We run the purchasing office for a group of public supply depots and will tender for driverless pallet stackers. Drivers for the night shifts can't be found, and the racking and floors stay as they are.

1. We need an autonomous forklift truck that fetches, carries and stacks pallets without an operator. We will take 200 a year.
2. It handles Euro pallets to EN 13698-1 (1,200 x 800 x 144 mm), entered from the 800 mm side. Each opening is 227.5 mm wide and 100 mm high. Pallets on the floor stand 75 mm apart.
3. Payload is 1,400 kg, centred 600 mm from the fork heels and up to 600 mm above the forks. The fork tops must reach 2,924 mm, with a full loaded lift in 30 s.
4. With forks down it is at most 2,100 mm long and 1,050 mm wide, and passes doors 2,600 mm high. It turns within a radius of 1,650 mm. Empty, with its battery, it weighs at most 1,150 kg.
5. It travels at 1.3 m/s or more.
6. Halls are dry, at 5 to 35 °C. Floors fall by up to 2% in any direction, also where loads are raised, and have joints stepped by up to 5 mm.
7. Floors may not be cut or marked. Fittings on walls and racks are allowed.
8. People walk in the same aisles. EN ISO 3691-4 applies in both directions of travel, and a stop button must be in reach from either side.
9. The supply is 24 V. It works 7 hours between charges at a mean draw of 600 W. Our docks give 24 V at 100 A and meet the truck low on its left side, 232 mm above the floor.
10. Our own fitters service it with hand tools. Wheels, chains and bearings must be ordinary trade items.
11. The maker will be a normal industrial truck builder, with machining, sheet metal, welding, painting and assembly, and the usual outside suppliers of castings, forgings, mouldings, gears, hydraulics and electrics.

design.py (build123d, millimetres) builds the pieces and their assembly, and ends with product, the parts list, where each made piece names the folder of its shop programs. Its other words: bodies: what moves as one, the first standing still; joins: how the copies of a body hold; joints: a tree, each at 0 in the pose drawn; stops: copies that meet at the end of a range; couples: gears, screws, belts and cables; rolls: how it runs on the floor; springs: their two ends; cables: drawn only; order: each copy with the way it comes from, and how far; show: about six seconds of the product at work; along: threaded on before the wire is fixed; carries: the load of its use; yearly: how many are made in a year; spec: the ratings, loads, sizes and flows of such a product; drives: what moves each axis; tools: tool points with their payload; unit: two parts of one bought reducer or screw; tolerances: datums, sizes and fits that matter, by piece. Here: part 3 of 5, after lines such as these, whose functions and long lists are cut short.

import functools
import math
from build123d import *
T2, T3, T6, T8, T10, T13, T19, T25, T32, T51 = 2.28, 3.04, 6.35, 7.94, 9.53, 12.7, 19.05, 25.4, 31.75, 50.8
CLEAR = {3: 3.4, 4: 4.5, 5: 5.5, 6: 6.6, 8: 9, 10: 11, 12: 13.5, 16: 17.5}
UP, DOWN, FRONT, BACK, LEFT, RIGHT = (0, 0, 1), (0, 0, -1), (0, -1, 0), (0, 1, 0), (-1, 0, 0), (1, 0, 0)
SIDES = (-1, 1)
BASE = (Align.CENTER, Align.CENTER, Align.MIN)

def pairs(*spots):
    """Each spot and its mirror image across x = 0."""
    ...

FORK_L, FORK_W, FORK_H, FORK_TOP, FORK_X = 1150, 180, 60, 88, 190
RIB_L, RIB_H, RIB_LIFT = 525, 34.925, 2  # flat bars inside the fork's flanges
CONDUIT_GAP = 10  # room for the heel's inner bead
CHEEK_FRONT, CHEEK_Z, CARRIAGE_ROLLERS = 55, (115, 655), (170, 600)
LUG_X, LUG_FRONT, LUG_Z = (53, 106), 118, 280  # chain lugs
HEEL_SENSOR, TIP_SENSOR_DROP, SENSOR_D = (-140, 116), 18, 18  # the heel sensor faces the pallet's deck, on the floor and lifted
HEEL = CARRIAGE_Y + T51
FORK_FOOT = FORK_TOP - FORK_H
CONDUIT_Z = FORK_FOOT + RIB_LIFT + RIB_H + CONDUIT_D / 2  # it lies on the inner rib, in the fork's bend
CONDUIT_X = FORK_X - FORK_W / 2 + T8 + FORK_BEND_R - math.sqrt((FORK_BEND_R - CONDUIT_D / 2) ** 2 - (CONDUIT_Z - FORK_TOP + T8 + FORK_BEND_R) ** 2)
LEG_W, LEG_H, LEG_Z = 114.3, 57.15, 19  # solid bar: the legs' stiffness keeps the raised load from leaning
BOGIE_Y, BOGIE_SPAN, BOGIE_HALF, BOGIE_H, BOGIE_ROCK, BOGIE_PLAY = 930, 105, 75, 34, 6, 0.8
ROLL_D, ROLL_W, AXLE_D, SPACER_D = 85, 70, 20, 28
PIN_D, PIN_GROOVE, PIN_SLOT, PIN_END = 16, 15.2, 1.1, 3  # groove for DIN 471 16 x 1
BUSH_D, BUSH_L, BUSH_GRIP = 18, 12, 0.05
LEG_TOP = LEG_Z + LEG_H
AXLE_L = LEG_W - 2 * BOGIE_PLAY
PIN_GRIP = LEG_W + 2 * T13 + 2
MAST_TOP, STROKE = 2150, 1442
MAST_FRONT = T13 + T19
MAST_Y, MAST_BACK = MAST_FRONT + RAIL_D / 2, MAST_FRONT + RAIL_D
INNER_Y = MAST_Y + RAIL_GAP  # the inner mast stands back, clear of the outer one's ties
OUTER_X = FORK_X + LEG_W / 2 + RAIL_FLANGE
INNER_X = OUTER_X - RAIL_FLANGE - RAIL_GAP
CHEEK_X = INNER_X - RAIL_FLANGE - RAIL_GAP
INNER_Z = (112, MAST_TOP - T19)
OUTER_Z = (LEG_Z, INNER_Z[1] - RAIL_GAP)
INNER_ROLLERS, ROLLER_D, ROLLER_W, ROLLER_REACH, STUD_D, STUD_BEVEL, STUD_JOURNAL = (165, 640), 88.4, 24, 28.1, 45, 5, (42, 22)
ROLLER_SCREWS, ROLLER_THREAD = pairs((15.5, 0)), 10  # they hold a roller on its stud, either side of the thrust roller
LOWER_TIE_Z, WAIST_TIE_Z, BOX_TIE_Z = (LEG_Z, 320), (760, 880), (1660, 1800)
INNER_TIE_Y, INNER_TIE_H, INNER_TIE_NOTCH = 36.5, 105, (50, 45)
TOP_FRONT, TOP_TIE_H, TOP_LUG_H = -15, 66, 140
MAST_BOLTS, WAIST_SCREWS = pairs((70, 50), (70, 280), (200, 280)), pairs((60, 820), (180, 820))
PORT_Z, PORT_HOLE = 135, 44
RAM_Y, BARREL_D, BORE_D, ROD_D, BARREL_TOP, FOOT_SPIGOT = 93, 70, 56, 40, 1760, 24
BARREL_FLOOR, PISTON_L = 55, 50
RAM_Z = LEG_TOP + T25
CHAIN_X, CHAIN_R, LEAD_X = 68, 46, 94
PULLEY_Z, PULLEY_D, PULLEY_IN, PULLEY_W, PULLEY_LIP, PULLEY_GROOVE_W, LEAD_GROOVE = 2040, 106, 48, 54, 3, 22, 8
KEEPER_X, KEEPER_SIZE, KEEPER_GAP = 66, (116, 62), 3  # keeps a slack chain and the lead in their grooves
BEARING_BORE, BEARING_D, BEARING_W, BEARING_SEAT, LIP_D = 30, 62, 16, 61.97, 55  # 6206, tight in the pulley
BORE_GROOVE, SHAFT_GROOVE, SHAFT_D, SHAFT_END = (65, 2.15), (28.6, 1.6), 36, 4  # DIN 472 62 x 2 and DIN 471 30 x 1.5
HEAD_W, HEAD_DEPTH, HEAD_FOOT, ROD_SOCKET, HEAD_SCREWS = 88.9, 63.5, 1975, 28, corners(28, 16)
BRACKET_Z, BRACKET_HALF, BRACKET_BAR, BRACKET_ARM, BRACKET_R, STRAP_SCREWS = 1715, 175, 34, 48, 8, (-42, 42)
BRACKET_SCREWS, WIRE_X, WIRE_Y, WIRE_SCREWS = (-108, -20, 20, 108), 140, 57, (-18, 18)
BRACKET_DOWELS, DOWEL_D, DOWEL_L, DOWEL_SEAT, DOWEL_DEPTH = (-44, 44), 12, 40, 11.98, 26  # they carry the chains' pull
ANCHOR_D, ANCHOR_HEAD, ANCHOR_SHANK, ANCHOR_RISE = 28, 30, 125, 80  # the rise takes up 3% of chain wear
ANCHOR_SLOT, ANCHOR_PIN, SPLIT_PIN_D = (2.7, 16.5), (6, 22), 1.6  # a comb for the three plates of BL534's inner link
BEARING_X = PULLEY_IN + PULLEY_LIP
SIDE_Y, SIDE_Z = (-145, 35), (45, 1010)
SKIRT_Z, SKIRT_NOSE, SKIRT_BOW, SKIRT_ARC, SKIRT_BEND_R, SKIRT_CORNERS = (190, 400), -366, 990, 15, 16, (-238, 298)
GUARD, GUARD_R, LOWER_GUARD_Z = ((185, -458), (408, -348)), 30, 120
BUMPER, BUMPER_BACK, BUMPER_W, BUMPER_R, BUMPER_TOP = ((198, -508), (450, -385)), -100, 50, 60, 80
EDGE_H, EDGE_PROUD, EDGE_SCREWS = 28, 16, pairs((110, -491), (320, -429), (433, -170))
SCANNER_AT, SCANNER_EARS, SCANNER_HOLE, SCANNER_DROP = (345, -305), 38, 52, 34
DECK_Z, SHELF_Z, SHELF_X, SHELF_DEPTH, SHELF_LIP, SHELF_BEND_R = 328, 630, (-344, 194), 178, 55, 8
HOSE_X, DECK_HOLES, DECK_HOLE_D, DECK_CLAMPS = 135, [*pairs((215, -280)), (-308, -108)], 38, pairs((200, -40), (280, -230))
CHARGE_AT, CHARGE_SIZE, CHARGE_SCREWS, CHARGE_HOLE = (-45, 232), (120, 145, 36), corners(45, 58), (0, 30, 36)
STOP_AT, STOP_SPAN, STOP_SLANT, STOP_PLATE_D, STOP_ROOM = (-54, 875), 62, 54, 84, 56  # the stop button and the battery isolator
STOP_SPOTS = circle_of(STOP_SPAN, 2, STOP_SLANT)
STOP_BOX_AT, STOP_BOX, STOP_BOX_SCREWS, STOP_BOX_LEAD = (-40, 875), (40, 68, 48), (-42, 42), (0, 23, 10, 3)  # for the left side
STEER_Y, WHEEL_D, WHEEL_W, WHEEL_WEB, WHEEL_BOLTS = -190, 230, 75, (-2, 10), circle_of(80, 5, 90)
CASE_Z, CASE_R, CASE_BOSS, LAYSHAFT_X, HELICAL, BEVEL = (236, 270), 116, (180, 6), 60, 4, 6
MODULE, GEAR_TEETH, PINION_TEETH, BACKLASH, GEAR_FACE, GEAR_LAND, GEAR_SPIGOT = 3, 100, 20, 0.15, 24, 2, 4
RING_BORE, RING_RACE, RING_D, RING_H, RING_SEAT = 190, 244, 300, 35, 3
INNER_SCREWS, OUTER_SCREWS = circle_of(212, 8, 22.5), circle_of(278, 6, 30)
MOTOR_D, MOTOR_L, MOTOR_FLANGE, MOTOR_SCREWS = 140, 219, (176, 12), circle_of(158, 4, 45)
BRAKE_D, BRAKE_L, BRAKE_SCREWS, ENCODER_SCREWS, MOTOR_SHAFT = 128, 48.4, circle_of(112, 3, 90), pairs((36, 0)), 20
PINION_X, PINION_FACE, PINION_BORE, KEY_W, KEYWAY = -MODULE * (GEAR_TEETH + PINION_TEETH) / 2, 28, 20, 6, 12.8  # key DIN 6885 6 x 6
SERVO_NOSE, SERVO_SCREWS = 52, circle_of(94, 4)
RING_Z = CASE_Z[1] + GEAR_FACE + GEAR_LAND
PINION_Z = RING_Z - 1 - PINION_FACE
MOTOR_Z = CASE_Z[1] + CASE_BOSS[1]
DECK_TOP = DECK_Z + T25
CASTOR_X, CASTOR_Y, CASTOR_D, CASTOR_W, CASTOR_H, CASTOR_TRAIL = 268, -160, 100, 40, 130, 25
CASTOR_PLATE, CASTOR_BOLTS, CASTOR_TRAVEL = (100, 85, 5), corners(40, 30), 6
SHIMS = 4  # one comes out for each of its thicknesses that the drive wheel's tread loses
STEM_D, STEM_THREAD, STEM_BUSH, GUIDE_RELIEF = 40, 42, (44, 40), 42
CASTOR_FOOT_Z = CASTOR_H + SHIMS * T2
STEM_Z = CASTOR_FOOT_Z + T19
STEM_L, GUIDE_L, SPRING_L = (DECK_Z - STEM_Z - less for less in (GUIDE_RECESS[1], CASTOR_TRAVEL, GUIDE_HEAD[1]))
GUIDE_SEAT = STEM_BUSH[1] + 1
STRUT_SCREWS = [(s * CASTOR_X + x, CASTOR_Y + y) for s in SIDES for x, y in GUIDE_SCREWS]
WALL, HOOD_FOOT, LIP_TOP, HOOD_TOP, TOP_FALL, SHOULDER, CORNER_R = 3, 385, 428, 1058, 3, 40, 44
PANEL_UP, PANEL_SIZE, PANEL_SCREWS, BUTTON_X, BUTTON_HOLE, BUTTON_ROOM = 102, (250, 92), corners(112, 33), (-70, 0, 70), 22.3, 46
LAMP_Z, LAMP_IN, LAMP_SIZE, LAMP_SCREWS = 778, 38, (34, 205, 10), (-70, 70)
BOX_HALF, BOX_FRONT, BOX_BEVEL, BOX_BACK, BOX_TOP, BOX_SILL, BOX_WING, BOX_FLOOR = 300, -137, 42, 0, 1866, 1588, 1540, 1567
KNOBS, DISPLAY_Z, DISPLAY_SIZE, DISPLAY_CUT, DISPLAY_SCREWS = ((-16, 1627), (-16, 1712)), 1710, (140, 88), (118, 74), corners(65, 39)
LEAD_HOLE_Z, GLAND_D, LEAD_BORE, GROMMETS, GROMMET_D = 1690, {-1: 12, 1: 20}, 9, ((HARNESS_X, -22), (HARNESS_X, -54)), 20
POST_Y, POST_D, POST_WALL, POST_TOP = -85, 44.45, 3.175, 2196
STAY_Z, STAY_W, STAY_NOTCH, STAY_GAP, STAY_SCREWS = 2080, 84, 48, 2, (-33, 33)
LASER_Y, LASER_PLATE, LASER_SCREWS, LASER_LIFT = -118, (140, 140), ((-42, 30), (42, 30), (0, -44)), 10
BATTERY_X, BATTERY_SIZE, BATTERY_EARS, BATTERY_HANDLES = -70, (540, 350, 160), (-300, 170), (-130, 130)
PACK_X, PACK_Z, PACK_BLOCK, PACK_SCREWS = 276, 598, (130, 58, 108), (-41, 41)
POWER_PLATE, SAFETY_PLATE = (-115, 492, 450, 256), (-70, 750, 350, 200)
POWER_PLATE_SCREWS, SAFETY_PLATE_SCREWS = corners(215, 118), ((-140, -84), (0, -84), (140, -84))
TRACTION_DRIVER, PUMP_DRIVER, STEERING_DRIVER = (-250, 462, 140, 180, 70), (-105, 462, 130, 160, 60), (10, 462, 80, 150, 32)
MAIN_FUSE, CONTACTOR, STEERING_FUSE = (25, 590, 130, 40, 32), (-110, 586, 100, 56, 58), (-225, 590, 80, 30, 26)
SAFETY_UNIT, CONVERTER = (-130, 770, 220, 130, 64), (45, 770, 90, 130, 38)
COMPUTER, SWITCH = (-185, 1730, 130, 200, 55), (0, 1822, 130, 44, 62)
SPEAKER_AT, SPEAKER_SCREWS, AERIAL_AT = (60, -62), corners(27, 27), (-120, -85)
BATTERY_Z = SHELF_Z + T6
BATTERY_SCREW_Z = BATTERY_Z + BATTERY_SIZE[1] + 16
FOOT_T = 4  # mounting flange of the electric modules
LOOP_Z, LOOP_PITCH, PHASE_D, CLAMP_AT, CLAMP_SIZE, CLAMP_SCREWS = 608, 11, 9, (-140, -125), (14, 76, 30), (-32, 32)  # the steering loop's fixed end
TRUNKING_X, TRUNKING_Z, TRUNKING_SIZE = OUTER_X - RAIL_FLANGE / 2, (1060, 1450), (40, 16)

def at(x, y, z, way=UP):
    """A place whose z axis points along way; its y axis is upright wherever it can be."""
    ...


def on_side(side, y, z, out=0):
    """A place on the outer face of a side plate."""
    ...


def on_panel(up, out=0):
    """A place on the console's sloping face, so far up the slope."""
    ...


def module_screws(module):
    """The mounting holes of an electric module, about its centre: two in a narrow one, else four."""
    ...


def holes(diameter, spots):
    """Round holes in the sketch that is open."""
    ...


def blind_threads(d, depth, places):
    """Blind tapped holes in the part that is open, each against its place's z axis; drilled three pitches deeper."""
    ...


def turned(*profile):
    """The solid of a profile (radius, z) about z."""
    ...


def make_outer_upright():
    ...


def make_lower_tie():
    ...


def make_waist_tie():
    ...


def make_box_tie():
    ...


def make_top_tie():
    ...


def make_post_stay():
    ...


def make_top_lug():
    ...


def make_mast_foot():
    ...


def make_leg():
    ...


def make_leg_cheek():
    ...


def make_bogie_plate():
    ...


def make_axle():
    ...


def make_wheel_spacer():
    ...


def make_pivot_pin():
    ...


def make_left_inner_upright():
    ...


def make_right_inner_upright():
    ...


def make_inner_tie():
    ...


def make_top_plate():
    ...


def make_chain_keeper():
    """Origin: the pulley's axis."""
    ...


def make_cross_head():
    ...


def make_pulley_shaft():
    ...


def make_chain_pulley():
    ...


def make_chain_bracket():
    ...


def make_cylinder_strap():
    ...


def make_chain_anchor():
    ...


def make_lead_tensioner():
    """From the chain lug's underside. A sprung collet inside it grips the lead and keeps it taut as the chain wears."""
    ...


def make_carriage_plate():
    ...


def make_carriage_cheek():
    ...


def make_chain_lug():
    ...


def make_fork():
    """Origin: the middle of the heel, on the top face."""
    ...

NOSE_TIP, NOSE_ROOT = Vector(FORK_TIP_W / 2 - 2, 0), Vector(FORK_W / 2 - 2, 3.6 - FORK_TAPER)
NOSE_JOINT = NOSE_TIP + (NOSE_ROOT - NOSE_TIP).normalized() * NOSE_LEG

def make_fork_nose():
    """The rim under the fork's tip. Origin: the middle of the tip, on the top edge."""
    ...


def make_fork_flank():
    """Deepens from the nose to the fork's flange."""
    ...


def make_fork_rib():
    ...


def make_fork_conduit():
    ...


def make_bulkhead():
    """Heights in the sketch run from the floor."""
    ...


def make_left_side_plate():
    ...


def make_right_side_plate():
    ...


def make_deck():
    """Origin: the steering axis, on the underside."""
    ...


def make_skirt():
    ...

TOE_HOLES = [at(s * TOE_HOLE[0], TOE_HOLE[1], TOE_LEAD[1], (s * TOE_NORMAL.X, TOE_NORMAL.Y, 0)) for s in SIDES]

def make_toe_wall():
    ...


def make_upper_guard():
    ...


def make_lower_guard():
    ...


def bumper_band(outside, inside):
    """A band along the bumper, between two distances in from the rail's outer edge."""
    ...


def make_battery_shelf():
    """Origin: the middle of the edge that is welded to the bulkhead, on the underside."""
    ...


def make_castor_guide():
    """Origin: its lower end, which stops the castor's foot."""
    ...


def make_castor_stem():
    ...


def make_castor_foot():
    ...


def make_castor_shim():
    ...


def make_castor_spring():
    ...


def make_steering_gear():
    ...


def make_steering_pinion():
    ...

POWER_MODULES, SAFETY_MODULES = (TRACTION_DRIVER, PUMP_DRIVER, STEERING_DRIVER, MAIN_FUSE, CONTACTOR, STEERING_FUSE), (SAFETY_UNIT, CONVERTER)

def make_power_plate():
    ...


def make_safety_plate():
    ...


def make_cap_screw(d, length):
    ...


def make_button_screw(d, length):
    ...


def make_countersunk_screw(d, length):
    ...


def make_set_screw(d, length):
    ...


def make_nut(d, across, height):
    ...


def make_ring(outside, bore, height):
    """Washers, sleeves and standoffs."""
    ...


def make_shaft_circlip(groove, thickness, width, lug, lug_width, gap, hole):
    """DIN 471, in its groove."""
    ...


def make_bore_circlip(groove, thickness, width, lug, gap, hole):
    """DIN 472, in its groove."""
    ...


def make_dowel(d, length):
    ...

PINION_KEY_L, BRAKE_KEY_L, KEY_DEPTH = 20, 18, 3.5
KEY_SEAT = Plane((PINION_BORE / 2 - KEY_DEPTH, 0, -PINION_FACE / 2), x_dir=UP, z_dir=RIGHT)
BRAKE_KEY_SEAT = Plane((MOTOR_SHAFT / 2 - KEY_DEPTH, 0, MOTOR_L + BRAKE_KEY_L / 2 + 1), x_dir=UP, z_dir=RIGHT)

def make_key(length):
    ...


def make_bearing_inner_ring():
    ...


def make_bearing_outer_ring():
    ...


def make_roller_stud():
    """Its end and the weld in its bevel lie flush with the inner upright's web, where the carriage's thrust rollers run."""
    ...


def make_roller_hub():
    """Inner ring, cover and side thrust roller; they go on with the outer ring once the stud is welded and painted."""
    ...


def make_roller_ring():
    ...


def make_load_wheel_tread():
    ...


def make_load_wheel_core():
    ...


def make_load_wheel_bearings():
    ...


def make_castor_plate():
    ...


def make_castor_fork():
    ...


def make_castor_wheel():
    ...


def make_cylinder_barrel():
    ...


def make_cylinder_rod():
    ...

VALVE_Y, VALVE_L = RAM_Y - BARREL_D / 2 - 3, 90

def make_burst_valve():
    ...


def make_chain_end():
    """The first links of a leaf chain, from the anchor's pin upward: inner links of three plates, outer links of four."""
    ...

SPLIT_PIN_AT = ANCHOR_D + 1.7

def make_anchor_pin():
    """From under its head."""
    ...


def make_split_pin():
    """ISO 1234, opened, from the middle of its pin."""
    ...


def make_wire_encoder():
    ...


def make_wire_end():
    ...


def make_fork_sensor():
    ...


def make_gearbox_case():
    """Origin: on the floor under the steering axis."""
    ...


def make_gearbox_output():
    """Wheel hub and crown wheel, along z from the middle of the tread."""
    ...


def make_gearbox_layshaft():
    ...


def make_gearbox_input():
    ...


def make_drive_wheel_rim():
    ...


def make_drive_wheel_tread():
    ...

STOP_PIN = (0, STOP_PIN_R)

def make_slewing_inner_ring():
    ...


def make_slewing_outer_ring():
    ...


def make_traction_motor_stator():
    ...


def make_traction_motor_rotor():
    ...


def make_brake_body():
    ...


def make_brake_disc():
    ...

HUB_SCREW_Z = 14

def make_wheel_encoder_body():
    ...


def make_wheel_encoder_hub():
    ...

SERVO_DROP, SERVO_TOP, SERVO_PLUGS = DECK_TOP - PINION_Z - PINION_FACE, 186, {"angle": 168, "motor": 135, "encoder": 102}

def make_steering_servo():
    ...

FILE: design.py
def make_steering_servo_shaft():
    """From the shoulder that the pinion bears on."""
    end = 0.5 - PINION_FACE
    with BuildPart() as shaft:
        add(turned((0, end), (PINION_BORE / 2 - 0.6, end), (PINION_BORE / 2 - 0.01, end + 0.6), (PINION_BORE / 2 - 0.01, 0), (13, 0), (13, SERVO_DROP + 15.05),
                   (23.9, SERVO_DROP + 15.05), (23.9, SERVO_DROP + 29.9), (0, SERVO_DROP + 29.9)))
        with BuildSketch(KEY_SEAT):
            SlotOverall(PINION_KEY_L, KEY_W)
        extrude(amount=KEY_W, mode=Mode.SUBTRACT)
        blind_threads(8, 16, [at(0, 0, end, DOWN)])
    return shaft.part


PLUG_X, PLUG_Z, PLUG_SIZE = {"main": 160, "charge": -285}, 830, {"main": (70, 108, 33), "charge": (55, 80, 25)}


def make_battery():
    """From the bulkhead's face, about the case's centre."""
    w, h, d = BATTERY_SIZE
    with BuildPart() as battery:
        with Locations((0, 0, 3)):
            Box(w, h, d, align=BASE)
        fillet(battery.edges().filter_by(Axis.Y), 4)
        with BuildSketch():
            with Locations(*[(x - BATTERY_X, h / 2 + 16) for x in BATTERY_EARS]):
                RectangleRounded(40, 28, 5)
                with Locations((0, -30)):
                    Rectangle(40, 50)
                Circle(CLEAR[8] / 2, mode=Mode.SUBTRACT)
        extrude(amount=3)
        with BuildSketch(Plane.XY.offset(d / 2 - 3)):  # handles
            with Locations(*[(x, h / 2) for x in BATTERY_HANDLES]):
                RectangleRounded(120, 72, 16)
                RectangleRounded(104, 56, 8, mode=Mode.SUBTRACT)
        extrude(amount=12)
        for name, (wide, _, thick) in PLUG_SIZE.items():
            with Locations((PLUG_X[name] - BATTERY_X, PLUG_Z - BATTERY_Z - h / 2, d + 3)):
                Box(wide + 6, 50, thick + 8, align=(Align.CENTER, Align.MIN, Align.MIN))
                with Locations((0, 10, 4)):
                    Box(wide, 20, thick, align=BASE, mode=Mode.SUBTRACT)
    return battery.part


def make_battery_plug(name):
    wide, long, thick = PLUG_SIZE[name]
    with BuildPart() as plug:
        with Locations((0, 20 - long / 2, 4)):
            Box(wide + 0.04, long, thick, align=BASE)
    return plug.part


PACK_MOTOR, PACK_TANK, PACK_PILOT, PACK_TIES = (114, 190, 62), (160, 212, 230), 80, pairs((48, 0))
TANK_X, TANK_WALL, FILTER_H = -14, 4, 30  # the cylinder takes 3.55 l of the tank's 6, which leaves 38 mm of oil over the filter
GAUGE_PORT = Plane((-PACK_BLOCK[0] / 2, 0, 92), x_dir=UP, z_dir=LEFT).location  # G 1/4, on the cylinder's side of the seat valve
GAUGE_THREAD, SLACK_SWITCH_L = (13.2, 12), 50


def make_pack_block():
    """Pump, relief valve, seat valve and lowering valve. From the bulkhead's face."""
    suction = PACK_TANK[1] - TANK_WALL - 6 - FILTER_H
    with BuildPart() as block:
        Box(*PACK_BLOCK, align=BASE)
        with Locations(*[(x, 0) for x in PACK_SCREWS]):
            Hole(CLEAR[10] / 2)
        with Locations((0, 0, PACK_BLOCK[2])):
            Cylinder(18, 50, align=BASE)  # valve coil
        with Locations(Location((-PACK_BLOCK[0] / 2, 0, 60), (0, -90, 0))):
            Cylinder(11, 14, align=BASE)  # port G 3/8
        with Locations(at(0, PACK_BLOCK[1] / 2, PACK_MOTOR[2], BACK)):
            Cylinder(PACK_PILOT / 2, 12, align=BASE)
            with Locations(*PACK_TIES):
                Cylinder(3, 24, mode=Mode.SUBTRACT)
        with Locations(at(0, -PACK_BLOCK[1] / 2, PACK_MOTOR[2], FRONT)):
            Cylinder(PACK_PILOT / 2, 12, align=BASE)
            with Locations((0, 0, 12)):
                Cylinder(PACK_PILOT / 2 + 2, 3, align=BASE)  # the bead that holds the tank's neck
            Box(52, 52, 75, align=BASE)  # gear pump
            Cylinder(8, suction, align=BASE)
            with Locations((0, 0, suction)):
                Cylinder(30, FILTER_H, align=BASE)  # suction filter
        with Locations(GAUGE_PORT):
            Cylinder(GAUGE_THREAD[0] / 2, 2 * GAUGE_THREAD[1] + 4, mode=Mode.SUBTRACT)
    return block.part


def make_pack_motor():
    d, length, out = PACK_MOTOR
    with BuildPart() as motor:
        with Locations(Location((0, PACK_BLOCK[1] / 2, out), (-90, 0, 0))):
            add(turned((0, 12), (PACK_PILOT / 2, 12), (PACK_PILOT / 2, 0), (d / 2, 0), (d / 2, length - 12), (d / 2 - 12, length), (0, length)))
            with Locations(*PACK_TIES):  # the ends of its tie bolts
                Cylinder(3, 20)
        with Locations(*[(x, PACK_BLOCK[1] / 2 + 130, out + 45) for x in (-18, 18)]):
            Cylinder(6, 22, align=BASE)
    return motor.part


def make_pack_tank():
    w, h, d = PACK_TANK
    with BuildPart() as tank:
        for wall, mode in ((0, Mode.ADD), (TANK_WALL, Mode.SUBTRACT)):
            with BuildSketch(Plane.XZ.offset(PACK_BLOCK[1] / 2 + wall)):
                with Locations((TANK_X, 4 + d / 2)):
                    RectangleRounded(w - 2 * wall, d - 2 * wall, 16 - wall)
            extrude(amount=h - 2 * wall, mode=mode)
        with Locations(at(0, -PACK_BLOCK[1] / 2, PACK_MOTOR[2], FRONT)):  # its neck grips the block's pilot
            Cylinder(PACK_PILOT / 2 + TANK_WALL, 12, align=BASE)
            Cylinder(PACK_PILOT / 2, 12, align=BASE, mode=Mode.SUBTRACT)
        with Locations(Location((-30, -PACK_BLOCK[1] / 2 - 4, d - 18), (-90, 0, 0))):  # filler and breather
            Cylinder(14, 20, align=BASE)
    return tank.part


def make_slack_switch():
    d, length = GAUGE_THREAD
    with BuildPart() as switch:
        add(turned((0, -length), (d / 2, -length), (d / 2, 0), (11, 0), (11, SLACK_SWITCH_L - 10), (6, SLACK_SWITCH_L - 10), (6, SLACK_SWITCH_L),
                   (0, SLACK_SWITCH_L)))
        with BuildSketch():
            RegularPolygon(12, 6, major_radius=False)
        extrude(amount=14)
    return switch.part


def socket_spots(module):
    """Studs and plug sockets on a module's face, by name, about its centre."""
    rows, w, h = SOCKETS[module], module[2] - 28 * (module[3] < 60), module[3] - 28 * (module[3] >= 60)
    return {name: ((k - (len(row) - 1) / 2) * w / len(row), ((len(rows) - 1) / 2 - n) * h / len(rows))
            for n, row in enumerate(rows) for k, name in enumerate(row) if name}


SOCKETS = {  # in rows from the top
    TRACTION_DRIVER: (("W", "V", "U"), ("brake", "speed", "B+"), (None, "enable", "bus"), (None, None, "B-")),
    PUMP_DRIVER: (("B+", "valve", "M+"), ("bus", "enable", "M-"), (None, None, "B-")),
    STEERING_DRIVER: (("B+", "enable"), ("B-", "bus"), ("motor", "encoder")),
    MAIN_FUSE: (("load", "control", "battery"),),
    CONTACTOR: (("out", "coil", "in"),),
    STEERING_FUSE: (("load", "in"),),
    SAFETY_UNIT: (("left stop", None, "start", "reset", "stop", "height", "Ethernet"),
                  ("left scanner", "angle", "battery", "slack chain", "right scanner", "edge", "supply"),
                  ("speed", "traction", "encoder", "pump", "contactor", "steering", "bus")),
    CONVERTER: (("key", "box"), ("safety", None), ("B+", "B-")),
    COMPUTER: (("Ethernet", "supply"), ("aerial", "display")),
    SWITCH: (("computer", "laser", "supply", "safety"),),
}
SOCKET_H = 8


def make_module(module):
    """An electric module on its mounting flange."""
    _, _, w, h, depth = module
    with BuildPart() as part:
        with BuildSketch():
            RectangleRounded(w, h, 3)
            holes(CLEAR[5], module_screws(module))
        extrude(amount=FOOT_T)
        with BuildSketch():
            RectangleRounded(w - 28 * (h < 60), h - 28 * (h >= 60), 4)
        extrude(amount=depth - SOCKET_H)
        with Locations(*[(x, y, depth - SOCKET_H) for x, y in socket_spots(module).values()]):
            Cylinder(8, SOCKET_H, align=BASE)
    return part.part


def make_scanner_body():
    """From the underside of the lower guard."""
    with BuildPart() as body:
        with BuildSketch():
            RectangleRounded(62, 62, 8)
        extrude(amount=-SCANNER_DROP)
        with BuildSketch():
            SlotOverall(2 * SCANNER_EARS + 14, 18)
            holes(CLEAR[5], pairs((SCANNER_EARS, 0)))
        extrude(amount=-FOOT_T)
    return body.part


def make_scanner_window():
    return turned((0, 0), (25, 0), (25, 14), (21, 54), (0, 54))


def make_safety_edge():
    with BuildPart() as edge:
        extrude(bumper_band(-EDGE_PROUD, BUMPER_W - EDGE_PROUD), amount=EDGE_H, dir=DOWN)
        blind_threads(5, 8, [Pos(x, y) for x, y in EDGE_SCREWS])
    return edge.part


CHARGE_FACE = (52, 70)


def make_charge_block():
    with BuildPart() as block:
        with BuildSketch():
            RectangleRounded(*CHARGE_SIZE[:2], 14)
        extrude(amount=CHARGE_SIZE[2])
        fillet(block.edges().group_by(Axis.Z)[-1], 4)
        with BuildSketch(Plane.XY.offset(CHARGE_SIZE[2])):
            RectangleRounded(*CHARGE_FACE, 12)
        extrude(amount=-8, mode=Mode.SUBTRACT)
        with Locations((0, 0, CHARGE_SIZE[2] - 8)):
            add(make_charge_contacts(), mode=Mode.SUBTRACT)
        with Locations(*[(x, y, CHARGE_SIZE[2]) for x, y in CHARGE_SCREWS]):
            CounterBoreHole(CLEAR[6] / 2, 5.5, 16)
    return block.part


def make_charge_contacts():
    with BuildPart() as contacts:
        with BuildSketch():
            RectangleRounded(*CHARGE_FACE, 12)
        extrude(amount=7)
        Box(*(size + 6 for size in CHARGE_FACE), 3, align=BASE)  # moulded into the block
        with Locations((0, -16, 7), (0, 16, 7)):
            Box(40, 20, 2, align=BASE)
    return contacts.part


LASER_BASE, LASER_WINDOW, LASER_CAP = (112, 116, 64), (68, 46), (72, 28)


def make_laser_base():
    w, d, h = LASER_BASE
    with BuildPart() as base:
        with BuildSketch():
            RectangleRounded(w, d, 14)
        extrude(amount=24)
        for z, size in ((24, (w, d, 14)), (h, (76, 76, 34))):
            with BuildSketch(Plane.XY.offset(z)):
                RectangleRounded(*size)
        loft(ruled=True)
        blind_threads(5, 11, [at(x, y, 0, DOWN) for x, y in LASER_SCREWS])
    return base.part


def make_laser_window():
    return turned((0, 0), (LASER_WINDOW[0] / 2 - 3, 0), (LASER_WINDOW[0] / 2, LASER_WINDOW[1]), (0, LASER_WINDOW[1]))


def make_laser_cap():
    with BuildPart() as cap:
        Cylinder(LASER_CAP[0] / 2, LASER_CAP[1], align=BASE)
        fillet(cap.edges().group_by(Axis.Z)[-1], 6)
    return cap.part


def make_lamp():
    with BuildPart() as lamp:
        with BuildSketch():
            RectangleRounded(*LAMP_SIZE[:2], 10)
        extrude(amount=LAMP_SIZE[2])
        fillet(lamp.edges().group_by(Axis.Z)[-1], 3)
        with Locations(*[(0, v) for v in LAMP_SCREWS]):
            Cylinder(1.5, LAMP_SIZE[2] - 1.5, align=BASE, mode=Mode.SUBTRACT)
    return lamp.part


def make_display():
    with BuildPart() as display:
        with BuildSketch():
            RectangleRounded(*DISPLAY_SIZE, 4)
            holes(CLEAR[3], DISPLAY_SCREWS)
        extrude(amount=4)
        with Locations((0, 0, 4)):
            Box(110, 64, 1.6, mode=Mode.SUBTRACT)
        with BuildSketch():
            RectangleRounded(DISPLAY_CUT[0] - 2, DISPLAY_CUT[1] - 2, 3)
        extrude(amount=-30)
    return display.part


BARREL = [(0, -13), (11, -13), (11, 0)]  # of a control for a 22.3 mm hole, IEC 60947-5-1


def make_stop_button():
    with BuildPart() as button:
        add(turned(*BARREL, (14.75, 0), (14.75, 11), (9, 11), (9, 20), (20, 20), (20, 39), (0, 39)))
        fillet(button.edges().group_by(Axis.Z)[-1], 9)
    return button.part


def make_push_button():
    return turned(*BARREL, (14.75, 0), (14.75, 10), (13.5, 11), (11.5, 11), (11.5, 9), (11, 9), (11, 11), (0, 11))


def make_key_switch():
    with BuildPart() as switch:
        add(turned(*BARREL, (15, 0), (15, 8), (14, 9), (9.5, 9), (9.5, 11), (0, 11)))
        with Locations((0, 0, 11)):
            Box(2, 9, 10, mode=Mode.SUBTRACT)
    return switch.part


CONTACT_DEPTH = 44


def make_contact_block():
    """From the back of the panel."""
    with BuildPart() as block:
        with BuildSketch(Plane.XY.offset(-13)):
            RectangleRounded(29, 34, 3)
        extrude(amount=13 - CONTACT_DEPTH)
        add(turned((11, 0), (14.4, 0), (14.4, -13), (11, -13)))
    return block.part


def make_stop_box():
    w, h, d = STOP_BOX
    with BuildPart() as box:
        with BuildSketch():
            RectangleRounded(w, 2 * STOP_BOX_SCREWS[1] + 16, 6)
            holes(CLEAR[4], [(0, z) for z in STOP_BOX_SCREWS])
        extrude(amount=FOOT_T)
        with BuildSketch():
            RectangleRounded(w, h, 4)
        extrude(amount=d)
        with Locations((0, 0, d)):
            Cylinder(11, 2 * 14, mode=Mode.SUBTRACT)
        with Locations(at(*STOP_BOX_LEAD[:2], 0, DOWN)):  # its gland reaches into the side plate, which leaves the lead room to bend
            Cylinder(STOP_BOX_LEAD[2] / 2, STOP_BOX_LEAD[3], align=BASE)
    return box.part


ISOLATOR_SIZE, ISOLATOR_STUDS, ISOLATOR_STUD_L = (52, 48), (-14, 14), 10


def make_isolator():
    """From the back of the panel."""
    d, length = ISOLATOR_SIZE
    with BuildPart() as body:
        add(turned((11, 0), (d / 2, 0), (d / 2, -length), (0, -length), (0, -14), (11, -14)))
        with Locations(*[at(0, z, -length, DOWN) for z in ISOLATOR_STUDS]):
            Cylinder(8, ISOLATOR_STUD_L, align=BASE)
    return body.part


def make_isolator_handle():
    with BuildPart() as handle:
        add(turned(*BARREL, (22, 0), (22, 8), (20, 10), (0, 10)))
        with BuildSketch():
            SlotOverall(44, 12)
        extrude(amount=30)
    return handle.part


def make_knob():
    with BuildPart() as knob:
        add(turned((0, -12), (3, -12), (3, 0), (6, 0), (6, 10), (12, 10), (12, 15), (0, 15)))
        with Locations((0, 0, 12.5)):
            with PolarLocations(12.3, 18):
                Cylinder(0.9, 5, mode=Mode.SUBTRACT)
    return knob.part


def make_speaker():
    with BuildPart() as speaker:
        with BuildSketch():
            RectangleRounded(66, 66, 6)
            holes(CLEAR[4], SPEAKER_SCREWS)
        extrude(amount=3)
        add(turned((0, 3), (30, 3), (18, 16), (18, 28), (0, 28)))
        add(turned((0, 0), (27, 0), (8, 10), (0, 8)), mode=Mode.SUBTRACT)
    return speaker.part


def make_aerial():
    return turned((0, 14), (6, 14), (6, 0), (24, 0), (24, -8), (18, -15), (0, -15))


def make_flanged_sleeve(bore, outside, flange):
    return turned((bore / 2, 0), (outside / 2, 0), (outside / 2, WALL), (flange / 2, WALL), (flange / 2, WALL + 1), (bore / 2, WALL + 1))


def make_gland(d):
    with BuildPart() as gland:
        add(turned((0, -9), (d / 2, -9), (d / 2, 14), (d / 2 - 2, 16), (0, 16)))
        with BuildSketch(Plane.XY, Plane.XY.offset(7)):
            RegularPolygon(d / 2 + 2, 6, major_radius=False)
        extrude(amount=5)
        Hole(d / 2 - 2.5)
    return gland.part


def make_grommet(thickness, hole=GROMMET_D):
    """From the panel's outer face."""
    r = hole / 2
    return turned((r - 2.5, 2), (r + 2, 2), (r + 3, 0), (r, 0), (r, -thickness), (r + 0.8, -thickness), (r - 1, -thickness - 4), (r - 2.5, -thickness - 4))


def make_loop_clamp():
    """From the shelf's underside."""
    with BuildPart() as clamp:
        Box(*CLAMP_SIZE, align=(Align.CENTER, Align.CENTER, Align.MAX))
        with BuildSketch(Plane.YZ):
            for k in range(-2, 3):
                with Locations((k * LOOP_PITCH, LOOP_Z - SHELF_Z)):
                    Circle(PHASE_D / 2 if abs(k) < 2 else 2.5)
        extrude(amount=CLAMP_SIZE[0], both=True, mode=Mode.SUBTRACT)
        with Locations(*[(0, y) for y in CLAMP_SCREWS]):
            Hole(CLEAR[5] / 2)
    return clamp.part


def make_trunking():
    with BuildPart() as trunking:
        with BuildSketch():
            RectangleRounded(*TRUNKING_SIZE, 2)
            RectangleRounded(*(size - 3 for size in TRUNKING_SIZE), 0.5, mode=Mode.SUBTRACT)
        extrude(amount=TRUNKING_Z[1] - TRUNKING_Z[0])
    return trunking.part


# ---------------------------------------------------------------- places

OUTWARD = {-1: LEFT, 1: RIGHT}
DRIVE = Pos(0, STEER_Y, 0)
AXLE = DRIVE * at(0, 0, WHEEL_D / 2, RIGHT)
PINION = DRIVE * Location((PINION_X, 0, 0), (0, 0, 180 / PINION_TEETH))
BOX = BOX_TOP + T6
ROLLS = [(s * FORK_X, BOGIE_Y + k * BOGIE_SPAN / 2, ROLL_D / 2) for s in SIDES for k in SIDES]
PINS = [(s * FORK_X, BOGIE_Y, ROLL_D / 2) for s in SIDES]
CASTORS = [Pos(s * CASTOR_X, CASTOR_Y, 0) for s in SIDES]
CASTOR_AXLES = [(s * CASTOR_X, CASTOR_Y + CASTOR_TRAIL, CASTOR_D / 2) for s in SIDES]
ROLLERS = [(s * x, y, z) for x, y, heights in ((INNER_X, MAST_Y, INNER_ROLLERS), (CHEEK_X, INNER_Y, CARRIAGE_ROLLERS)) for s in SIDES for z in heights]
ANCHORS = [(s * CHAIN_X, RAM_Y + k * CHAIN_R, z, t)  # x, y, the plate's underside and thickness
           for k, z, t in ((-1, BRACKET_Z, T25), (1, LUG_Z, T19)) for s in SIDES]
ANCHOR_PINS = [at(x - ANCHOR_D / 2, y, z + t + ANCHOR_RISE + ANCHOR_PIN[1], RIGHT) for x, y, z, t in ANCHORS]
STOP_PLATE = on_side(1, *STOP_AT, T2)
STOP, ISOLATOR = (STOP_PLATE * Pos(spot) for spot in STOP_SPOTS)
LEFT_STOP = on_side(-1, *STOP_BOX_AT)
PACK = at(PACK_X, 0, PACK_Z, FRONT)
LASER_Z = POST_TOP + T6 + LASER_LIFT
CONTROLS = [on_panel(PANEL_UP, T2) * Pos(x, 0) for x in BUTTON_X]
TIP_Y = HEEL + FORK_L - 2
FLIP = Rot(180, 0, 0)
FORK_SENSORS = [*(at(s * FORK_X, TIP_Y, FORK_TOP - T8 - TIP_SENSOR_DROP, BACK) for s in SIDES), at(HEEL_SENSOR[0], HEEL - 1, HEEL_SENSOR[1], BACK)]


def on_plate(module, out=0):
    """The place of an electric module on the plate that carries it."""
    y = -T6 if module in POWER_MODULES else -SHELF_DEPTH - T6 if module in SAFETY_MODULES else T13 - T3
    return at(module[0], y - out, module[1], FRONT)


def screws_of(modules):
    return [on_plate(m, FOOT_T) * Pos(x, y) for m in modules for x, y in module_screws(m)]


def centred(x, y, z, thickness):
    """The place of an upright plate that runs along y, by the middle of its thickness."""
    return at(x - thickness / 2, y, z, RIGHT)


def on_flank(x, side):
    along = Vector(side * (NOSE_ROOT - NOSE_TIP).X, (NOSE_ROOT - NOSE_TIP).Y)
    return Plane((x + side * NOSE_JOINT.X, TIP_Y + NOSE_JOINT.Y, FORK_TOP - T8), x_dir=along, z_dir=along.cross(Vector(UP))).location * Pos(0, 0,
        -T6 * (side < 0))


def placed(piece, places):
    return [place * piece for place in places]


if __name__ == "__main__":
    assembly = Compound(children=[
        *placed(make_outer_upright(), [Location((s * OUTER_X, MAST_Y, OUTER_Z[0]), (0, 0, 90 * s)) for s in SIDES]),  # Outer upright
        at(0, MAST_FRONT, LOWER_TIE_Z[0], FRONT) * make_lower_tie(),  # Lower tie-1
        at(0, MAST_FRONT, WAIST_TIE_Z[0], FRONT) * make_waist_tie(),  # Waist tie-1
        at(0, MAST_FRONT, BOX_TIE_Z[0], FRONT) * make_box_tie(),  # Box tie-1
        at(0, TOP_FRONT + T19, OUTER_Z[1], FRONT) * make_top_tie(),  # Top tie-1
        *placed(make_top_lug(), [centred(s * (OUTER_X + T13 / 2), 0, OUTER_Z[1], T13) for s in SIDES]),  # Top lug
        Pos(0, POST_Y, STAY_Z) * make_post_stay(),  # Post stay-1
        Pos(0, MAST_Y, LEG_TOP) * make_mast_foot(),  # Mast foot-1
        *placed(make_leg(), [at(s * FORK_X, MAST_FRONT, LEG_Z + LEG_H / 2, BACK) for s in SIDES]),  # Leg
        *placed(make_leg_cheek(), [centred(x + k * (LEG_W + T13) / 2, y, z, T13) for x, y, z in PINS for k in SIDES]),  # Leg cheek
        *placed(make_bogie_plate(), [centred(x + k * (AXLE_L - T13) / 2, y, z, T13) for x, y, z in PINS for k in SIDES]),  # Bogie plate
        *placed(make_axle(), [at(*p, RIGHT) for p in ROLLS]),  # Axle
        *placed(make_wheel_spacer(), [at(*p, way) * Pos(0, 0, ROLL_W / 2) for p in ROLLS for way in (LEFT, RIGHT)]),  # Wheel spacer
        *placed(make_load_wheel_tread(), [at(*p, RIGHT) for p in ROLLS]),  # Load wheel tread
        *placed(make_load_wheel_core(), [at(*p, RIGHT) for p in ROLLS]),  # Load wheel core
        *placed(make_load_wheel_bearings(), [at(*p, RIGHT) for p in ROLLS]),  # Load wheel bearings

        *placed(make_pivot_pin(), [at(*p, RIGHT) for p in PINS]),  # Pivot pin
        *placed(make_ring(BUSH_D + BUSH_GRIP, PIN_D + 0.02, BUSH_L), [at(*p, way) * Pos(0, 0, AXLE_L / 2 - BUSH_L) for p in PINS for way in (LEFT, RIGHT)]),  # Pivot bush
        *placed(make_shaft_circlip(PIN_GROOVE, 1, 2.2, 3.7, 3.4, 3.3, 1.7), [at(*p, way) * Pos(0, 0, PIN_GRIP / 2 + 0.05) for p in PINS for way in (LEFT, RIGHT)]),  # Pin circlip

        Location((-INNER_X, INNER_Y, INNER_Z[0]), (0, 0, -90)) * make_left_inner_upright(),  # Left inner upright-1
        Location((INNER_X, INNER_Y, INNER_Z[0]), (0, 0, 90)) * make_right_inner_upright(),  # Right inner upright-1
        at(0, INNER_TIE_Y + T13, INNER_Z[0], FRONT) * make_inner_tie(),  # Inner tie-1
        Pos(0, RAM_Y, INNER_Z[1]) * make_top_plate(),  # Top plate-1
        *placed(make_chain_keeper(), [at(s * KEEPER_X, RAM_Y, PULLEY_Z, OUTWARD[s]) for s in SIDES]),  # Chain keeper
        *placed(make_roller_stud(), [at(*p, RIGHT if p[0] > 0 else LEFT) for p in ROLLERS]),  # Roller stud
        *placed(make_roller_hub(), [at(*p, RIGHT if p[0] > 0 else LEFT) for p in ROLLERS]),  # Roller hub
        *placed(make_roller_ring(), [at(*p, RIGHT if p[0] > 0 else LEFT) for p in ROLLERS]),  # Guide roller
        *placed(make_countersunk_screw(5, 12), [at(*p, RIGHT if p[0] > 0 else LEFT) * Pos(x, y, ROLLER_W + 2) for p in ROLLERS for x, y in ROLLER_SCREWS]),  # Roller screw
        Pos(0, RAM_Y, RAM_Z) * make_cylinder_barrel(),  # Lift cylinder barrel-1
        Pos(0, RAM_Y, RAM_Z + BARREL_FLOOR) * make_cylinder_rod(),  # Lift cylinder rod-1
        at(0, RAM_Y, LEG_TOP, DOWN) * make_ring(30, 10.5, 2.5),  # Cylinder washer-1
        at(0, RAM_Y, LEG_TOP - 2.5, DOWN) * make_cap_screw(10, 20),  # Cylinder screw-1
        at(0, VALVE_Y, PORT_Z, FRONT) * make_burst_valve(),  # Burst valve-1
        Pos(0, RAM_Y, PULLEY_Z) * make_cross_head(),  # Cross head-1
        *placed(make_cap_screw(10, 35), [Pos(x, RAM_Y + y, MAST_TOP) for x, y in HEAD_SCREWS]),  # Head screw
        *placed(make_set_screw(10, 12), [at(0, RAM_Y - r - 12, z, FRONT) for r, z in ((SHAFT_D / 2 - 0.02, PULLEY_Z), (ROD_D / 2, HEAD_FOOT + ROD_SOCKET / 2))]),  # Set screw
        at(0, RAM_Y, PULLEY_Z, RIGHT) * make_pulley_shaft(),  # Pulley shaft-1
        *placed(make_chain_pulley(), [at(s * PULLEY_IN, RAM_Y, PULLEY_Z, OUTWARD[s]) for s in SIDES]),  # Chain pulley
        *placed(make_bearing_inner_ring(), [at(s * (BEARING_X + k * BEARING_W), RAM_Y, PULLEY_Z, OUTWARD[s]) for s in SIDES for k in (0, 1)]),  # Pulley bearing inner ring
        *placed(make_bearing_outer_ring(), [at(s * (BEARING_X + k * BEARING_W), RAM_Y, PULLEY_Z, OUTWARD[s]) for s in SIDES for k in (0, 1)]),  # Pulley bearing outer ring
        *placed(make_bore_circlip(BORE_GROOVE[0], 2, 5.5, 7.3, 8.1, 2.5), [at(s * (BEARING_X + 2 * BEARING_W + 0.02), RAM_Y, PULLEY_Z, OUTWARD[s]) for s in SIDES]),  # Bore circlip
        *placed(make_shaft_circlip(SHAFT_GROOVE[0], 1.5, 3.5, 5, 4, 4.2, 2), [at(s * (BEARING_X + 2 * BEARING_W + 0.02), RAM_Y, PULLEY_Z, OUTWARD[s]) for s in SIDES]),  # Shaft circlip
        Pos(0, RAM_Y, BRACKET_Z) * make_chain_bracket(),  # Chain bracket-1
        at(0, RAM_Y + BARREL_D / 2, BRACKET_Z + T25 / 2, BACK) * make_cylinder_strap(),  # Cylinder strap-1
        *placed(make_button_screw(6, 16), [at(x, RAM_Y + BARREL_D / 2 + T3, BRACKET_Z + T25 / 2, BACK) for x in STRAP_SCREWS]),  # Strap screw
        *placed(make_cap_screw(10, 35), [at(x, T13, BRACKET_Z + T25 / 2, FRONT) for x in BRACKET_SCREWS]),  # Bracket screw
        *placed(make_dowel(DOWEL_D, DOWEL_L), [at(x, T13, BRACKET_Z + T25 / 2, BACK) for x in BRACKET_DOWELS]),  # Bracket dowel
        *placed(make_chain_anchor(), [Pos(x, y, z + t + ANCHOR_RISE) for x, y, z, t in ANCHORS]),  # Chain anchor
        *placed(make_nut(16, 24, 8), [Pos(x, y, z + t) for x, y, z, t in ANCHORS]),  # Anchor lock nut
        *placed(make_nut(16, 24, 14.8), [at(x, y, z, DOWN) for x, y, z, t in ANCHORS]),  # Anchor nut
        *placed(make_chain_end(), [Pos(x, y, z + t + ANCHOR_RISE + ANCHOR_PIN[1]) for x, y, z, t in ANCHORS]),  # Leaf chain end
        *placed(make_anchor_pin(), ANCHOR_PINS),  # Anchor pin
        *placed(make_split_pin(), [p * Pos(0, 0, SPLIT_PIN_AT) for p in ANCHOR_PINS]),  # Split pin
        Pos(WIRE_X, RAM_Y - CHAIN_R, BRACKET_Z + T25) * make_wire_encoder(),  # Height encoder-1
        *placed(make_cap_screw(6, 35), [at(WIRE_X + x, RAM_Y - CHAIN_R, BRACKET_Z, DOWN) for x in WIRE_SCREWS]),  # Height encoder screw
        at(WIRE_X, WIRE_Y, INNER_Z[1], DOWN) * make_wire_end(),  # Wire end-1

        at(0, HEEL, FORK_FOOT, FRONT) * make_carriage_plate(),  # Carriage plate-1
        *placed(make_carriage_cheek(), [centred(s * (CHEEK_X - T19 / 2), INNER_Y, sum(CHEEK_Z) / 2, T19) for s in SIDES]),  # Carriage cheek
        *placed(make_chain_lug(), [Location((s * CHAIN_X, RAM_Y + CHAIN_R, LUG_Z + T19 * (s < 0)), (0, 180 * (s < 0), 0)) for s in SIDES]),  # Chain lug
        *placed(make_fork(), [Pos(s * FORK_X, HEEL, FORK_TOP) for s in SIDES]),  # Fork
        *placed(make_fork_nose(), [Pos(s * FORK_X, TIP_Y, FORK_TOP - T8) for s in SIDES]),  # Fork nose
        *placed(make_fork_flank(), [on_flank(s * FORK_X, k) for s in SIDES for k in SIDES]),  # Fork flank
        *placed(make_fork_rib(), [at(s * FORK_X + k * (FORK_W / 2 - T8 - T19 / 2), HEEL, FORK_FOOT + RIB_LIFT + RIB_H / 2, BACK) for s in SIDES for k in SIDES]),  # Fork rib
        *placed(make_fork_conduit(), [at(s * CONDUIT_X, HEEL + CONDUIT_GAP, CONDUIT_Z, BACK) for s in SIDES]),  # Fork conduit
        *placed(make_lead_tensioner(), [at(s * LEAD_X, RAM_Y + CHAIN_R, LUG_Z, DOWN) for s in SIDES]),  # Lead tensioner
        *placed(make_fork_sensor(), FORK_SENSORS),  # Fork sensor
        *placed(make_nut(SENSOR_D, 24, 4), [p * FLIP * Pos(0, 0, wall) for p, wall in zip(FORK_SENSORS, (T6, T6, T51 - 1))]),  # Sensor nut

        at(0, T13, 0, FRONT) * make_bulkhead(),  # Bulkhead-1
        on_side(-1, 0, 0, -T13) * make_left_side_plate(),  # Left side plate-1
        on_side(1, 0, 0, -T13) * make_right_side_plate(),  # Right side plate-1
        Pos(0, STEER_Y, DECK_Z) * make_deck(),  # Deck-1
        Pos(0, 0, SKIRT_Z[0]) * make_skirt(),  # Skirt-1
        Pos(0, 0, SIDE_Z[0]) * make_toe_wall(),  # Toe wall-1
        Pos(0, 0, SKIRT_Z[0] - T10) * make_upper_guard(),  # Upper guard-1
        Pos(0, 0, LOWER_GUARD_Z) * make_lower_guard(),  # Lower guard-1
        Pos(sum(SHELF_X) / 2, 0, SHELF_Z) * make_battery_shelf(),  # Battery shelf-1
        *placed(make_cap_screw(16, 30), [at(x, 0, z, FRONT) for x, z in MAST_BOLTS]),  # Mast bolt
        *placed(make_countersunk_screw(12, 30), [at(x, 0, z, FRONT) for x, z in WAIST_SCREWS]),  # Waist screw
        *placed(make_castor_guide(), [c * Pos(0, 0, DECK_Z - GUIDE_L) for c in CASTORS]),  # Castor guide
        *placed(make_countersunk_screw(10, 40), [Pos(x, y, DECK_TOP) for x, y in STRUT_SCREWS]),  # Guide screw
        *placed(make_ring(STEM_BUSH[0] + BUSH_GRIP, STEM_D + 0.02, STEM_BUSH[1]), [c * Pos(0, 0, z) for c in CASTORS for z in (DECK_Z - GUIDE_L + 1, STEM_Z + STEM_L - GUIDE_SEAT)]),  # Stem bush
        *placed(make_castor_stem(), [c * Pos(0, 0, STEM_Z) for c in CASTORS]),  # Castor stem
        *placed(make_ring(50, 17, 3), [c * Pos(0, 0, STEM_Z + STEM_L) for c in CASTORS]),  # Stem washer
        *placed(make_cap_screw(16, 40), [c * Pos(0, 0, STEM_Z + STEM_L + 3) for c in CASTORS]),  # Stem screw
        *placed(make_castor_foot(), [c * Pos(0, 0, CASTOR_FOOT_Z) for c in CASTORS]),  # Castor foot
        *placed(make_countersunk_screw(16, 50), [c * at(0, 0, CASTOR_FOOT_Z, DOWN) for c in CASTORS]),  # Foot screw
        *placed(make_castor_spring(), [c * Pos(0, 0, STEM_Z) for c in CASTORS]),  # Castor spring
        *placed(make_castor_shim(), [c * Pos(0, 0, CASTOR_H + k * T2) for c in CASTORS for k in range(SHIMS)]),  # Castor shim
        *placed(make_castor_plate(), [c * Pos(0, 0, CASTOR_H) for c in CASTORS]),  # Castor plate
        *placed(make_castor_fork(), [c * Pos(0, 0, CASTOR_H) for c in CASTORS]),  # Castor fork
        *placed(make_castor_wheel(), [at(*p, RIGHT) for p in CASTOR_AXLES]),  # Castor wheel
        *placed(make_cap_screw(8, 25), [c * at(x, y, CASTOR_H - CASTOR_PLATE[2], DOWN) for c in CASTORS for x, y in CASTOR_BOLTS]),  # Castor bolt

        DRIVE * make_gearbox_case(),  # Gearbox case-1
        AXLE * make_gearbox_output(),  # Gearbox output-1
        DRIVE * Pos(LAYSHAFT_X, 0) * make_gearbox_layshaft(),  # Gearbox layshaft-1
        DRIVE * make_gearbox_input(),  # Gearbox input-1
        AXLE * make_drive_wheel_rim(),  # Drive wheel rim-1
        AXLE * make_drive_wheel_tread(),  # Drive wheel tread-1
        *placed(make_cap_screw(12, 25), [AXLE * Pos(x, y, WHEEL_WEB[0]) * FLIP for x, y in WHEEL_BOLTS]),  # Wheel bolt
        DRIVE * Pos(0, 0, MOTOR_Z) * make_traction_motor_stator(),  # Traction motor stator-1
        DRIVE * Pos(0, 0, MOTOR_Z) * make_traction_motor_rotor(),  # Traction motor rotor-1
        *placed(make_cap_screw(8, 25), [DRIVE * Pos(x, y, MOTOR_Z + MOTOR_FLANGE[1]) for x, y in MOTOR_SCREWS]),  # Motor screw
        DRIVE * Pos(0, 0, MOTOR_Z + MOTOR_L) * make_brake_body(),  # Brake body-1
        DRIVE * Pos(0, 0, MOTOR_Z + MOTOR_L) * make_brake_disc(),  # Brake disc-1
        DRIVE * Pos(0, 0, MOTOR_Z) * BRAKE_KEY_SEAT.location * make_key(BRAKE_KEY_L),  # Brake key-1
        *placed(make_cap_screw(6, 60), [DRIVE * Pos(x, y, MOTOR_Z + MOTOR_L + BRAKE_L) for x, y in BRAKE_SCREWS]),  # Brake screw
        DRIVE * Pos(0, 0, MOTOR_Z + MOTOR_L + BRAKE_L) * make_wheel_encoder_body(),  # Wheel encoder body-1
        DRIVE * Pos(0, 0, MOTOR_Z + MOTOR_L + BRAKE_L) * make_wheel_encoder_hub(),  # Wheel encoder hub-1
        DRIVE * at(0, -MOTOR_SHAFT / 2 - 4, MOTOR_Z + MOTOR_L + BRAKE_L + HUB_SCREW_Z, FRONT) * make_set_screw(3, 4),  # Hub screw-1
        *placed(make_cap_screw(4, 10), [DRIVE * Pos(x, y, MOTOR_Z + MOTOR_L + BRAKE_L + 3) for x, y in ENCODER_SCREWS]),  # Wheel encoder screw
        DRIVE * Pos(0, 0, CASE_Z[1]) * make_steering_gear(),  # Steering gear-1
        DRIVE * Pos(0, 0, RING_Z) * make_slewing_inner_ring(),  # Slewing bearing inner ring-1
        DRIVE * Pos(0, 0, RING_Z) * make_slewing_outer_ring(),  # Slewing bearing outer ring-1
        *placed(make_cap_screw(10, 65), [DRIVE * Pos(x, y, RING_Z + RING_H - 13) for x, y in INNER_SCREWS]),  # Inner ring screw
        *placed(make_cap_screw(10, 40), [DRIVE * Pos(x, y, DECK_TOP) for x, y in OUTER_SCREWS]),  # Outer ring screw
        DRIVE * Pos(*STOP_PIN, RING_Z + RING_H - 2) * make_cap_screw(12, 16),  # Steering stop-1
        DRIVE * Pos(PINION_X, 0, DECK_TOP) * make_steering_servo(),  # Steering servo-1
        PINION * Pos(0, 0, PINION_Z + PINION_FACE) * make_steering_servo_shaft(),  # Steering servo shaft-1
        *placed(make_cap_screw(6, 20), [DRIVE * Pos(PINION_X + x, y, DECK_TOP + 10) for x, y in SERVO_SCREWS]),  # Servo screw
        PINION * Pos(0, 0, PINION_Z) * make_steering_pinion(),  # Steering pinion-1
        PINION * Pos(0, 0, PINION_Z + PINION_FACE) * KEY_SEAT.location * make_key(PINION_KEY_L),  # Pinion key-1
        PINION * at(0, 0, PINION_Z, DOWN) * make_ring(24, 8.4, 2),  # Pinion washer-1
        PINION * at(0, 0, PINION_Z - 2, DOWN) * make_cap_screw(8, 16),  # Pinion screw-1

        PACK * make_pack_block(),  # Power pack block-1
        PACK * make_pack_motor(),  # Power pack motor-1
        PACK * make_pack_tank(),  # Power pack tank-1
        *placed(make_cap_screw(10, 120), [at(PACK_X + x, -PACK_BLOCK[2], PACK_Z, FRONT) for x in PACK_SCREWS]),  # Power pack screw
        PACK * GAUGE_PORT * make_slack_switch(),  # Slack chain switch-1
        at(BATTERY_X, 0, BATTERY_Z + BATTERY_SIZE[1] / 2, FRONT) * make_battery(),  # Battery-1
        at(PLUG_X["main"], -BATTERY_SIZE[2] - 3, PLUG_Z, FRONT) * make_battery_plug("main"),  # Battery plug-1
        at(PLUG_X["charge"], -BATTERY_SIZE[2] - 3, PLUG_Z, FRONT) * make_battery_plug("charge"),  # Charge plug-1
        *placed(make_button_screw(8, 12), [at(x, -3, BATTERY_SCREW_Z, FRONT) for x in BATTERY_EARS]),  # Battery screw
        at(POWER_PLATE[0], 0, POWER_PLATE[1], FRONT) * make_power_plate(),  # Power plate-1
        at(SAFETY_PLATE[0], -SHELF_DEPTH, SAFETY_PLATE[1], FRONT) * make_safety_plate(),  # Safety plate-1
        *placed(make_button_screw(6, 16), [at(p[0] + x, y - T6, p[1] + z, FRONT) for p, y, spots in ((POWER_PLATE, 0, POWER_PLATE_SCREWS), (SAFETY_PLATE, -SHELF_DEPTH, SAFETY_PLATE_SCREWS)) for x, z in spots]),  # Plate screw
        on_plate(TRACTION_DRIVER) * make_module(TRACTION_DRIVER),  # Traction controller-1
        on_plate(PUMP_DRIVER) * make_module(PUMP_DRIVER),  # Pump controller-1
        on_plate(STEERING_DRIVER) * make_module(STEERING_DRIVER),  # Steering driver-1
        on_plate(MAIN_FUSE) * make_module(MAIN_FUSE),  # Main fuse-1
        on_plate(CONTACTOR) * make_module(CONTACTOR),  # Main contactor-1
        on_plate(SAFETY_UNIT) * make_module(SAFETY_UNIT),  # Safety controller-1
        on_plate(CONVERTER) * make_module(CONVERTER),  # DC converter-1
        on_plate(STEERING_FUSE) * make_module(STEERING_FUSE),  # Steering fuse-1
        *placed(make_button_screw(5, 10), screws_of(POWER_MODULES + SAFETY_MODULES + (COMPUTER, SWITCH))),  # Module screw
        Pos(*CLAMP_AT, SHELF_Z) * make_loop_clamp(),  # Loop clamp-1
        *placed(make_cap_screw(5, 35), [at(CLAMP_AT[0], CLAMP_AT[1] + y, SHELF_Z - CLAMP_SIZE[2], DOWN) for y in CLAMP_SCREWS]),  # Loop clamp screw
        *placed(make_grommet(T25, DECK_HOLE_D), [Pos(x, y, DECK_TOP) for x, y in DECK_HOLES]),  # Deck grommet
        *placed(make_grommet(T10), TOE_HOLES),  # Toe grommet
        Pos(TRUNKING_X, MAST_FRONT - TRUNKING_SIZE[1] / 2, TRUNKING_Z[0]) * make_trunking(),  # Trunking-1
        on_side(-1, *CHARGE_AT) * make_charge_block(),  # Charging block-1
        on_side(-1, *CHARGE_AT, CHARGE_SIZE[2] - 8) * make_charge_contacts(),  # Charging contacts-1
        *placed(make_cap_screw(6, 30), [on_side(-1, *CHARGE_AT, CHARGE_SIZE[2] - 16) * Pos(x, y) for x, y in CHARGE_SCREWS]),  # Charging block screw
        *placed(make_scanner_body(), [Pos(x, y, LOWER_GUARD_Z) for x, y in pairs(SCANNER_AT)]),  # Safety scanner
        *placed(make_scanner_window(), [Pos(x, y, LOWER_GUARD_Z) for x, y in pairs(SCANNER_AT)]),  # Safety scanner window
        *placed(make_button_screw(5, 12), [at(x + s * SCANNER_EARS, y, LOWER_GUARD_Z - FOOT_T, DOWN) for x, y in pairs(SCANNER_AT) for s in SIDES]),  # Scanner screw
